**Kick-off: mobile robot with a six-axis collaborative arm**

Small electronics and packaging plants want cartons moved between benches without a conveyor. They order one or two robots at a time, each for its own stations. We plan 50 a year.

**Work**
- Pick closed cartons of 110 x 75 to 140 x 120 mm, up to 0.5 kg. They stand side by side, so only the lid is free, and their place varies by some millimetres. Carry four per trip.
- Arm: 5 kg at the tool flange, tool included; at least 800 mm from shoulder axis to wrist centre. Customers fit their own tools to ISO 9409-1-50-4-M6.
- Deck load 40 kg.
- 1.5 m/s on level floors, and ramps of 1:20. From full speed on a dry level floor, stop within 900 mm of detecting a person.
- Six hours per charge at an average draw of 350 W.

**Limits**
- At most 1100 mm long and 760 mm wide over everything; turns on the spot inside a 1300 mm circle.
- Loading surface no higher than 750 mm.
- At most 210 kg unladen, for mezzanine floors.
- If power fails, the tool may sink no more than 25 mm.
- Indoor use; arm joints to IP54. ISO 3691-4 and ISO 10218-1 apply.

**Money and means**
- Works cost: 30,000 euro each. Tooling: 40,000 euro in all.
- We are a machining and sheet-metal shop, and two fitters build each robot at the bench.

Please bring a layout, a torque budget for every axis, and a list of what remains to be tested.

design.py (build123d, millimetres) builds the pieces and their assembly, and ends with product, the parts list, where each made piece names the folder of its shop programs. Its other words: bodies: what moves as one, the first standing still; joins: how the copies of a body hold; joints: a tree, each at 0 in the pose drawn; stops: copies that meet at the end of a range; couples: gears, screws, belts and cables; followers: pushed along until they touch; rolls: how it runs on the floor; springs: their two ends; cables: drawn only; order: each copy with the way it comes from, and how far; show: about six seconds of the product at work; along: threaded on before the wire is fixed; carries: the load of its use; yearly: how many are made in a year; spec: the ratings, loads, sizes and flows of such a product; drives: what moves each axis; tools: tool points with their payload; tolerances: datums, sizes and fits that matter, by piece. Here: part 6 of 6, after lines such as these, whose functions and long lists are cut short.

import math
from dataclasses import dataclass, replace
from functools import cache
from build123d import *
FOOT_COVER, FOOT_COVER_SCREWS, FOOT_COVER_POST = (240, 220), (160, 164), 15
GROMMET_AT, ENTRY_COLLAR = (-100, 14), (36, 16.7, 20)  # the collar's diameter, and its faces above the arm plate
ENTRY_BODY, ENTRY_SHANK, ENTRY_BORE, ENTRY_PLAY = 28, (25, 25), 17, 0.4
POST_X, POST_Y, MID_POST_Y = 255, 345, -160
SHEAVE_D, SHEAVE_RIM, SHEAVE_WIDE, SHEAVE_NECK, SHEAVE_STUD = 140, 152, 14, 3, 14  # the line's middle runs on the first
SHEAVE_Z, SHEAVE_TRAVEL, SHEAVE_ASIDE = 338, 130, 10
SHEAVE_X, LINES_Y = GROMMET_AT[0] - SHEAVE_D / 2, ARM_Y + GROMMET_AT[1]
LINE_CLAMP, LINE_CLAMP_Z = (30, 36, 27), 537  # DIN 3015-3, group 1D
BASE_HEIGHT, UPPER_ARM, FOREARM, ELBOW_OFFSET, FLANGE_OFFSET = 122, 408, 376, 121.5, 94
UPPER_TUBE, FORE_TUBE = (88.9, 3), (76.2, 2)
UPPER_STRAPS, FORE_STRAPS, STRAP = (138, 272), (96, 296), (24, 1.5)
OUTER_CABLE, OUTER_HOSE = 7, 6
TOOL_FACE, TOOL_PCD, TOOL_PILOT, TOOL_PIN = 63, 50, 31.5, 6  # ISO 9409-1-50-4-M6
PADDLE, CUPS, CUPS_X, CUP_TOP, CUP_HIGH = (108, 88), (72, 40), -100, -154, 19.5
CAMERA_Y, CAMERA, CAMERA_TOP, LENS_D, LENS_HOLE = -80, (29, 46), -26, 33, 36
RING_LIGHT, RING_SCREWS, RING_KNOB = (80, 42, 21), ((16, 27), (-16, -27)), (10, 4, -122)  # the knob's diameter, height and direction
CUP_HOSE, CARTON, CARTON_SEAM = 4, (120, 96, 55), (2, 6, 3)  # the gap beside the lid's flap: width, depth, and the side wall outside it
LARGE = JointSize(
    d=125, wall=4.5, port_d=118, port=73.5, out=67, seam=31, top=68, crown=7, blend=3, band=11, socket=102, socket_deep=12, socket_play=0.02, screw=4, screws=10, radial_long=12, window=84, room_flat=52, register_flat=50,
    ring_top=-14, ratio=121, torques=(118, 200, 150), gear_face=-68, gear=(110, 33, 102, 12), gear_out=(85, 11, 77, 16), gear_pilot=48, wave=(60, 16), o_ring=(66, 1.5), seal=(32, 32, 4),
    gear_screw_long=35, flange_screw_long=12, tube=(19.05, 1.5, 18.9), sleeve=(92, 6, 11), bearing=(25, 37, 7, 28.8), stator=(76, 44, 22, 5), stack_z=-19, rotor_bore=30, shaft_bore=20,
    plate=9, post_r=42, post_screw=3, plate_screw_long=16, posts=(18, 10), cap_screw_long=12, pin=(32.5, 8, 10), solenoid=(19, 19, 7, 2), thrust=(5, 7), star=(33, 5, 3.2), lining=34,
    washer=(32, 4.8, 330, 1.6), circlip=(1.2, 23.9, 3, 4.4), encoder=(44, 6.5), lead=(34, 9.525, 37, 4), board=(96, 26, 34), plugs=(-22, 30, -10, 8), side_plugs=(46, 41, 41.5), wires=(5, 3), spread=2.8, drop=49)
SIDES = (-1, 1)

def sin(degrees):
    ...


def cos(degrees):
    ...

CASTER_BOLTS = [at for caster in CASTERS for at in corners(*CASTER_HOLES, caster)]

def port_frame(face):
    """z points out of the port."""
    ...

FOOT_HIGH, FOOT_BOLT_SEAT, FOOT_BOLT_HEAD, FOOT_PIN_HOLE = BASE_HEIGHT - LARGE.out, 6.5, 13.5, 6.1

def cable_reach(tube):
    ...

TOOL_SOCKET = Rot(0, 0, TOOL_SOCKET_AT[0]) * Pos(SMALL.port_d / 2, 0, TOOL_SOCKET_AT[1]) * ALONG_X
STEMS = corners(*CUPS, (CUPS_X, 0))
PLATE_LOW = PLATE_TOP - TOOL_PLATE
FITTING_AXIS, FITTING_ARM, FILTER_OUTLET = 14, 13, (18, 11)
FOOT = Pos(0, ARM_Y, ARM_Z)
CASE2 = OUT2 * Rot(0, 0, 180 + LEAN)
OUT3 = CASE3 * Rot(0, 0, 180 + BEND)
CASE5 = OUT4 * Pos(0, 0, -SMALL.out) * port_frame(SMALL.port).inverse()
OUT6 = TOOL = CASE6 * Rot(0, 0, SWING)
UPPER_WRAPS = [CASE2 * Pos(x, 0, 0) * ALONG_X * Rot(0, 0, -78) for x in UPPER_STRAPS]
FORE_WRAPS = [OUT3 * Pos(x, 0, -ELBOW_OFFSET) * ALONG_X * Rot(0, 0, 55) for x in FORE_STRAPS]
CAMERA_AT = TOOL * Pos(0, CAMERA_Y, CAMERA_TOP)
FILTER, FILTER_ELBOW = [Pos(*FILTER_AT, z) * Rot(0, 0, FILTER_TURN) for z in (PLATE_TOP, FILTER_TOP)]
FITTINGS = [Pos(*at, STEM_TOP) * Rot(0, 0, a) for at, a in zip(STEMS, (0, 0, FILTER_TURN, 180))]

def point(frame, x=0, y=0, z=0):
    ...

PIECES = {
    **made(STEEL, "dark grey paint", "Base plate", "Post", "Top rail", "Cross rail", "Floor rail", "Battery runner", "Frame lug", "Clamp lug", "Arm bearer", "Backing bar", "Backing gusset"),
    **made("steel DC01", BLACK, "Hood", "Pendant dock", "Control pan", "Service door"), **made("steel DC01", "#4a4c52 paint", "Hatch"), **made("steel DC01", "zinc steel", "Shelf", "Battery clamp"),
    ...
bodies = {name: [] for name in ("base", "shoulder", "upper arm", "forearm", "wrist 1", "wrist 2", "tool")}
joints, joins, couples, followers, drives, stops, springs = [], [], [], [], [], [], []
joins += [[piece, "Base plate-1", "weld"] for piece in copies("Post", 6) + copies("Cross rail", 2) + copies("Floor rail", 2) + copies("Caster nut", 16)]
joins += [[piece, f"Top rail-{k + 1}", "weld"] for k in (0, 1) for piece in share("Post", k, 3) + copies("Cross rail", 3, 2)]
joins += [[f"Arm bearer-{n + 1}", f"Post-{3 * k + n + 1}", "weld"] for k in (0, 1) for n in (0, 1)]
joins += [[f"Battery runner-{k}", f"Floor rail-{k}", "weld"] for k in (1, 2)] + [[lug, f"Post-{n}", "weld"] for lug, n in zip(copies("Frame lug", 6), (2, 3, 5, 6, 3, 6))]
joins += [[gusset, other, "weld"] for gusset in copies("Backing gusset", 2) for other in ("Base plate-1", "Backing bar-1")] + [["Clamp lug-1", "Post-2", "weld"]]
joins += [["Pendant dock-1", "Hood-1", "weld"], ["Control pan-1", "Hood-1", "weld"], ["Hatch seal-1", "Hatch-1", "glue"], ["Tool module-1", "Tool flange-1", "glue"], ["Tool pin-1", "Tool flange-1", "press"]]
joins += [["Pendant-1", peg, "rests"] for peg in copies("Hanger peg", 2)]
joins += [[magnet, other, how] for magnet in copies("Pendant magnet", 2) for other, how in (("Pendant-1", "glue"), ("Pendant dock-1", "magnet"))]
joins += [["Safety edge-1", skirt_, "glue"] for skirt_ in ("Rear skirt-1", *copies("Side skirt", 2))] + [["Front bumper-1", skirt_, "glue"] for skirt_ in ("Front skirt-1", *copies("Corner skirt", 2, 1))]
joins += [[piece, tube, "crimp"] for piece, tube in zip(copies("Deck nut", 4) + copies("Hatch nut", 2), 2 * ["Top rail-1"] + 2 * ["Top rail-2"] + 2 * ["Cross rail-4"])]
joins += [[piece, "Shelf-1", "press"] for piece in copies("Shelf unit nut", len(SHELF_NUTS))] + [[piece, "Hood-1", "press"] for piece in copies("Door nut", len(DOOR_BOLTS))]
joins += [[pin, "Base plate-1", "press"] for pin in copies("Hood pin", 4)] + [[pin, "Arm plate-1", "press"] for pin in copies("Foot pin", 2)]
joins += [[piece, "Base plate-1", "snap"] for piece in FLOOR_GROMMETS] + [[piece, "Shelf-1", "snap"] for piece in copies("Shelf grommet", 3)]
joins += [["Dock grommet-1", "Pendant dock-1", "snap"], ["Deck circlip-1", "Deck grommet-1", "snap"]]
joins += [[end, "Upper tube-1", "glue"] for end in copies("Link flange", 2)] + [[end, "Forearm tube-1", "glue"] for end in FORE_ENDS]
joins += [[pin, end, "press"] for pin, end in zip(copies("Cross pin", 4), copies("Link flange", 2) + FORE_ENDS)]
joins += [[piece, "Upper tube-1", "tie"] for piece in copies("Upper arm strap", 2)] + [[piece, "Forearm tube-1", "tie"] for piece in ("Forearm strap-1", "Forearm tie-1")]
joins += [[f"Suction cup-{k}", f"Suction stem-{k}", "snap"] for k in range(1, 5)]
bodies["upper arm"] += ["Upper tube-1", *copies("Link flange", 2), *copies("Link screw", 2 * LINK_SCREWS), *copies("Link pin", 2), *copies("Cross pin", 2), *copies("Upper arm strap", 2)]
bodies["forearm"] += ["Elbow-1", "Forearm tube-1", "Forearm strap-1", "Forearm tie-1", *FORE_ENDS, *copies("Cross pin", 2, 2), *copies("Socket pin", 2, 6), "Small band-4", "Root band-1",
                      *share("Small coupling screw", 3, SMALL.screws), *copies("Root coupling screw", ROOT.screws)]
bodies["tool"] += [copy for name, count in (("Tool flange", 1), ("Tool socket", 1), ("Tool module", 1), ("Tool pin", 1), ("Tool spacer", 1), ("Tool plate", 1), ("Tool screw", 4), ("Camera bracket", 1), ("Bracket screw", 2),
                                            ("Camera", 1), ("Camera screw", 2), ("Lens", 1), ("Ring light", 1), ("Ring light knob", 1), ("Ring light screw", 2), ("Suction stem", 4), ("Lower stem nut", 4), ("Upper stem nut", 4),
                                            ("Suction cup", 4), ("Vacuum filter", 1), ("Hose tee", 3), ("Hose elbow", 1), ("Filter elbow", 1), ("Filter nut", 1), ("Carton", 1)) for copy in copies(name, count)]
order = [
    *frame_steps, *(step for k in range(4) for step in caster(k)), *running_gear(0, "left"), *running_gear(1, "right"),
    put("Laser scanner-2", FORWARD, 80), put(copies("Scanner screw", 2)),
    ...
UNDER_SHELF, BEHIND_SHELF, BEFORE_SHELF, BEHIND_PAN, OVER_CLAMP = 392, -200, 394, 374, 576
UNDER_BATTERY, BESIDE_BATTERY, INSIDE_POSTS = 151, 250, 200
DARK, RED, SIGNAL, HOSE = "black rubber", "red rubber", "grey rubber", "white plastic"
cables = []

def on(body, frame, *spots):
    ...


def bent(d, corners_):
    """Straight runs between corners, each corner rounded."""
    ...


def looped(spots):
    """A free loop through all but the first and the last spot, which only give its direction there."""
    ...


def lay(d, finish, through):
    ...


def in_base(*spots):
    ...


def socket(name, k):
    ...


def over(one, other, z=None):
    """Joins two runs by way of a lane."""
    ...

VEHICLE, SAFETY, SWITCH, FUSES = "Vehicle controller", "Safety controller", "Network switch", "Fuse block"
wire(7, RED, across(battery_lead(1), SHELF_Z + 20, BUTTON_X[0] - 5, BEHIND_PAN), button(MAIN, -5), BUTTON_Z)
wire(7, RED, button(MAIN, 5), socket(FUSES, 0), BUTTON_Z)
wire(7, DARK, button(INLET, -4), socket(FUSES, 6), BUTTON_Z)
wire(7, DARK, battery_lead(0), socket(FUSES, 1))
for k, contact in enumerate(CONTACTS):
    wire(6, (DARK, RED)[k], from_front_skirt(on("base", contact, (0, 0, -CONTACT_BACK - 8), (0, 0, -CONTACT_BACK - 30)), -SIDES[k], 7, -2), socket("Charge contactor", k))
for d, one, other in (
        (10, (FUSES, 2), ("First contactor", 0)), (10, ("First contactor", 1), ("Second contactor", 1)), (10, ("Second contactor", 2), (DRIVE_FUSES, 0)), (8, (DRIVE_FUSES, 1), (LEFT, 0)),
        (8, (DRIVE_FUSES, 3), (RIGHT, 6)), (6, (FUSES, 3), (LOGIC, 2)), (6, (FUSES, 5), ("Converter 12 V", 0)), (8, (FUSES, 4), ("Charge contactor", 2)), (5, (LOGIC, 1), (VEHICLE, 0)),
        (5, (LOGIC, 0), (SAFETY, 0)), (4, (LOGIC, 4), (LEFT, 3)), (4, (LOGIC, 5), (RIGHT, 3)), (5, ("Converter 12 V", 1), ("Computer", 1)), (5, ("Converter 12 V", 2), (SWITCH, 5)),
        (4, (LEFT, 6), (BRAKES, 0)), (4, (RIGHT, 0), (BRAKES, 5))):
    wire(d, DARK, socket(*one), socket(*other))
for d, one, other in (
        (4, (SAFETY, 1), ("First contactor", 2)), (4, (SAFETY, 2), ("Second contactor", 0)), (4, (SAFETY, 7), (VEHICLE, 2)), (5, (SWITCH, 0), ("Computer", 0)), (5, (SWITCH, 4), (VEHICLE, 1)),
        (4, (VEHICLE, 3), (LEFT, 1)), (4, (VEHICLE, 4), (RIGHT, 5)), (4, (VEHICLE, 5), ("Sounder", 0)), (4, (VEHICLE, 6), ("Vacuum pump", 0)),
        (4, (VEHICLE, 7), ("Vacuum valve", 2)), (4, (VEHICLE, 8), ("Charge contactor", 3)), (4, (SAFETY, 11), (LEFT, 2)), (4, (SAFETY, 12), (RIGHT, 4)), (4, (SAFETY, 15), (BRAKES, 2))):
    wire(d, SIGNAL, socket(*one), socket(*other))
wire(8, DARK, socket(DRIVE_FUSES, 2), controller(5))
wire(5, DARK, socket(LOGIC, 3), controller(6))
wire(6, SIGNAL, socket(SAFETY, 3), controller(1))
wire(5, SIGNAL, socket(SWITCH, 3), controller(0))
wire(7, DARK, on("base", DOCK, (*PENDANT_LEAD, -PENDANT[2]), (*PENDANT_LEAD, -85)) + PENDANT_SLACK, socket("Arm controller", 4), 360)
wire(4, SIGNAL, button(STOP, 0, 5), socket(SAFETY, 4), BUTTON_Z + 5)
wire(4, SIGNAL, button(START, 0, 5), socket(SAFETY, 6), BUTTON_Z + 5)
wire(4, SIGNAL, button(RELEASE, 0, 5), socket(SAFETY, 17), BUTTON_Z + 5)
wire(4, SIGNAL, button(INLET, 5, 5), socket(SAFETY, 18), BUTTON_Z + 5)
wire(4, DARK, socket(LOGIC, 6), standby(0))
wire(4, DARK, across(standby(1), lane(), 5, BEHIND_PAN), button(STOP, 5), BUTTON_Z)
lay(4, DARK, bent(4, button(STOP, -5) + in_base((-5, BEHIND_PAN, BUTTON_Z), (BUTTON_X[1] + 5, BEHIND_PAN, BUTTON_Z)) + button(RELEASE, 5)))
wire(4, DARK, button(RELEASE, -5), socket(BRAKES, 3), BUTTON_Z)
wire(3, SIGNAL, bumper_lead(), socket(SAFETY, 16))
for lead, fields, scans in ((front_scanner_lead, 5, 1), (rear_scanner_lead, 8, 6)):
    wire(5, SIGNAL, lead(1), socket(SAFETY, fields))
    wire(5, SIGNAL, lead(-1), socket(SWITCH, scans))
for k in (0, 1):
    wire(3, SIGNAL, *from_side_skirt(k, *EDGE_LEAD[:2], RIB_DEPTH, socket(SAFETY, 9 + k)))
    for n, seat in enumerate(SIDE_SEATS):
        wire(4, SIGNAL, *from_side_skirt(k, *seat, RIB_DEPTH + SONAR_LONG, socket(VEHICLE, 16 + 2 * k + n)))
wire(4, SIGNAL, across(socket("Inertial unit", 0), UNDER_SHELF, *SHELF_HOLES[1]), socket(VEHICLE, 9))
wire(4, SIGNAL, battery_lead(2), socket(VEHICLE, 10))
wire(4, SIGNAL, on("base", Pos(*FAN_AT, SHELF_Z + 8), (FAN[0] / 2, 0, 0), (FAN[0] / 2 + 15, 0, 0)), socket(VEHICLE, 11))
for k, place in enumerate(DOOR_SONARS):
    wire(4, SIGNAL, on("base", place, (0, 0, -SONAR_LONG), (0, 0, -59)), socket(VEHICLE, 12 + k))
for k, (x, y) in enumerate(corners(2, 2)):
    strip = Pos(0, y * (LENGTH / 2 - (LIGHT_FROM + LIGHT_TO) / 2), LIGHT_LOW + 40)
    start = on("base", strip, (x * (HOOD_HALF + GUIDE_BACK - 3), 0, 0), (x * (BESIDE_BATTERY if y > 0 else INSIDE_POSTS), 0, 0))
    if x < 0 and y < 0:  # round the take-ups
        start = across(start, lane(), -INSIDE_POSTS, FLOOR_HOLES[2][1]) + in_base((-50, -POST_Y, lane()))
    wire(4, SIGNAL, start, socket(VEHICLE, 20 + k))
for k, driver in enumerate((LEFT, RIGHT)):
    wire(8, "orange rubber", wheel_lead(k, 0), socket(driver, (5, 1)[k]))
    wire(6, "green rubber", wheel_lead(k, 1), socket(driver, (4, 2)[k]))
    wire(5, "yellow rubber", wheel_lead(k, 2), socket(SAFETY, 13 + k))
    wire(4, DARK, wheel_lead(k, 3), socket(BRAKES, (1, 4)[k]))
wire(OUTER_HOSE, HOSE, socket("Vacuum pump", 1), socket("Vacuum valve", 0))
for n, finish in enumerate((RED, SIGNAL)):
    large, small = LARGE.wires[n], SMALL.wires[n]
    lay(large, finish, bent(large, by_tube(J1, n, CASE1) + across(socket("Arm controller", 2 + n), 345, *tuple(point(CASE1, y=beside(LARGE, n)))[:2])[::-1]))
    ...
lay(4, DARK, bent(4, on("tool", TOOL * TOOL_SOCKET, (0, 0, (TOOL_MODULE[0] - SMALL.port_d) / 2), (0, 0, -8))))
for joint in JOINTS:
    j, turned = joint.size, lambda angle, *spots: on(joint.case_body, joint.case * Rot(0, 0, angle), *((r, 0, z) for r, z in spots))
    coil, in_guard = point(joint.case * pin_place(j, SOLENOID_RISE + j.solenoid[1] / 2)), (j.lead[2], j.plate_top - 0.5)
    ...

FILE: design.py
# Outside the arm: the camera's cable and the vacuum hose, side by side under the straps. The lowest strap grips them, and they can slide in the others.
def dressed(s):
    """From the deck's right up both links to the loop at the wrist; s is -1 for the cable and 1 for the hose."""
    gap = s * (OUTER_CABLE / 2 + 0.1)
    strapped = [spot for wrap in UPPER_WRAPS for spot in on("upper arm", wrap, *((cable_reach(UPPER_TUBE), gap, end * (STRAP[0] / 2 + 4)) for end in SIDES))]
    return [*on("upper arm", CASE2, (-25, -70, -72 - gap), (42, -72, -52 - gap)), *strapped, *on("upper arm", CASE2, (340, -62, -35 - gap)),
            *on("forearm", OUT3, (-68, 18 + gap, -100), (-40, 14 + gap, -162), (15, 22 + gap, -174)),
            *on("forearm", FORE_WRAPS[0], (cable_reach(FORE_TUBE) + 3, gap, -STRAP[0] / 2 - 8), (cable_reach(FORE_TUBE), gap, -STRAP[0] / 4), (cable_reach(FORE_TUBE), gap, STRAP[0] / 2 + 4)),
            *on("forearm", FORE_WRAPS[1], (cable_reach(FORE_TUBE), gap, -50), (cable_reach(FORE_TUBE), gap, 0)),
            *on("wrist 1", CASE5 * Pos(0, 0, gap), (152, -8, 57), (128, 46, 44), (50, 72, 29), (-22, 58, 44)), *on("wrist 1", CASE5 * Pos(gap, 0, 0), (-54, 20, 46), (-63, -5, 22), (-64, 0, -6))]


def through_deck(start, s, d):
    """From the clamp down round the take-up's sheave, and straight up into the grommet. J1 draws up to 240 of the line out, which lifts the weight by 120;
    as drawn the weight is on its lower stop, and the line lies slack round the foot. The loop is"""
    weight, r, aside = ("cable take-up", "hose take-up")[s > 0], SHEAVE_D / 2, LINES_Y + s * SHEAVE_ASIDE
    clamp = in_base((SHEAVE_X - r, aside, LINE_CLAMP_Z - LINE_CLAMP[0] / 2), (SHEAVE_X - r, aside, OVER_CLAMP), (-INSIDE_POSTS - 10 - 8 * s, MID_POST_Y + 20, OVER_CLAMP))
    loop = [[weight, Vector(SHEAVE_X - r * cos(a), aside, SHEAVE_Z - r * sin(a)), Vector(sin(a), 0, -cos(a))] for a in range(0, 181, 30)]
    x, y = GROMMET_AT[0], GROMMET_AT[1] + s * (OUTER_CABLE / 2 + 0.1)
    return bent(d, over(start, clamp, OVER_CLAMP)) + loop, on("base", FOOT, (x, y, -2 * ENTRY_SHANK[1]), (x, y, -ENTRY_SHANK[1]), (x, y, 0), (x, y, FOOT_COVER_POST + 4))


inside, mouth = through_deck(socket(SWITCH, 2), -1, OUTER_CABLE)
lay(OUTER_CABLE, DARK, inside + looped([
    *mouth, *on("base", FOOT, (-98, -12, 42), (-82, -50, 34), (-42, -78, 27), (15, -88, 27)), *dressed(-1),
    *on("tool", TOOL, (56, CAMERA_Y - 4, 26), (42, CAMERA_Y - 2, 53), (19, CAMERA_Y, 62), (-1, CAMERA_Y, 49), (-4, CAMERA_Y, 22)), *on("tool", CAMERA_AT, (0, 0, 14), (0, 0, 0))]))
inside, mouth = through_deck(socket("Vacuum valve", 1), 1, OUTER_HOSE)
lay(OUTER_HOSE, HOSE, inside + looped([
    *mouth, *on("base", FOOT, (-99, 40, 46), (-66, 78, 56), (0, 88, 52), (62, 60, 50), (86, 5, 48)), *dressed(1),
    *on("tool", TOOL, (52, -68, 22), (20, -58, 34), (-6, -58, -4)), *on("tool", TOOL * FILTER_ELBOW, (FITTING_ARM, 0, FITTING_AXIS), (0, 0, FITTING_AXIS))]))


# On the gripper: from the filter through the four holders in turn, and the ring light's lead.
def arm_of(k, side, *beyond):
    return on("tool", TOOL * FITTINGS[k], *((side * (FITTING_ARM + x), 0, FITTING_AXIS) for x in beyond))


lay(CUP_HOSE, HOSE, bent(CUP_HOSE, on("tool", TOOL * FILTER * Pos(FILTER_OUTLET[1], 0, FILTER_OUTLET[0]), (0, 0, 0), (14, 0, 0)) + arm_of(2, 1, 32, 0)))
lay(CUP_HOSE, HOSE, looped(arm_of(2, -1, -10, 0) + arm_of(0, 1, 0, -10)))
lay(CUP_HOSE, HOSE, bent(CUP_HOSE, arm_of(0, -1, 0, 14) + arm_of(1, -1, 14, 0)))
lay(CUP_HOSE, HOSE, bent(CUP_HOSE, arm_of(1, 1, 0) + arm_of(3, 1, 0)))
lay(3, DARK, bent(3, on("tool", TOOL * TOOL_SOCKET, (0, 0, 9), (0, 0, 20)) + on("tool", TOOL, (13, -60, 24), (16, -86, 24), (26, -74, -45))
                  + on("tool", TOOL * Pos(0, CAMERA_Y, PLATE_LOW - 10) * Rot(0, 0, 25), (RING_LIGHT[0] / 2 + 11, 0, 35), (RING_LIGHT[0] / 2 + 11, 0, 0), (RING_LIGHT[0] / 2, 0, 0))))


COUPLING_FITS = [("Large output flange", Pos(0, 0, -LARGE.out), LARGE.socket_play, "js6"),
                 ("Foot", Pos(0, 0, FOOT_HIGH), 0, "H7"), ("Shoulder housing", port_frame(LARGE.port), 0, "H7"), ("Elbow", Pos(0, 0, -LARGE.out), 0, "H7")]

OVER_TRAY, IN_TRAY = {"J2": -5.4, "J3": 30.6, "J4": 25.2}, {"J2": 4.7, "J3": 41.4, "J4": 46.1}
product = {
    "name": "Mobile manipulator with a six-axis collaborative arm",
    "yearly": 50,
    "pieces": PIECES, "bodies": bodies, "joins": joins, "joints": joints, "stops": stops, "couples": couples, "followers": followers, "springs": springs, "drives": drives, "cables": cables, "order": order,
    "rolls": {"along": [0, 1, 0], "wheels": [["left wheel", "Tyre-1"], ["right wheel", "Tyre-2"], *([f"caster {k} wheel", f"Caster wheel-{k}"] for k in range(1, 5))]},
    "tools": [{"on": "Tool flange-1", "at": point(TOOL, z=-FLANGE_OFFSET), "payload_kg": 5}],  # the arm's rating, which counts gripper and camera
    "carries": [{"on": ["Tray-1"], "newtons": 400}],
    "tolerances": {name: {"features": [{"at": point(mouth, z=-LARGE.spigot / 2), "d": LARGE.socket - play, "size": size}]} for name, mouth, play, size in COUPLING_FITS},
    "show": [{"move": {"J1": -65.4, **OVER_TRAY, "J6": -114.6}, "light": True, "seconds": 1.4}, {"move": IN_TRAY, "seconds": 0.6}, {"move": {"roll": 400}, "seconds": 1.2}, {"move": OVER_TRAY, "seconds": 0.6},
             {"move": {"J1": 112, "J2": 0, "J3": -10, "J4": -10, "J5": -25, "J6": 0}, "seconds": 2}, {"move": {"J2": 20, "J3": 10, "J4": 30, "J5": 0}, "seconds": 0.8}],
    "spec": {"grams": 175000,
             "volts": 48, "watts": 350, "run_hours": 6, "mates": [["Tool flange-1", f"PCD {TOOL_PCD}"]],
             "flows": [{"of": "air", "bar": 0.5, "in": point(TOOL, *at, CUP_TOP - 6), "out": point(TOOL * fitting, FITTING_ARM - 2, 0, FITTING_AXIS), "bore": 2}  # below the room's pressure
                       for at, fitting in zip(STEMS, FITTINGS)]},
}
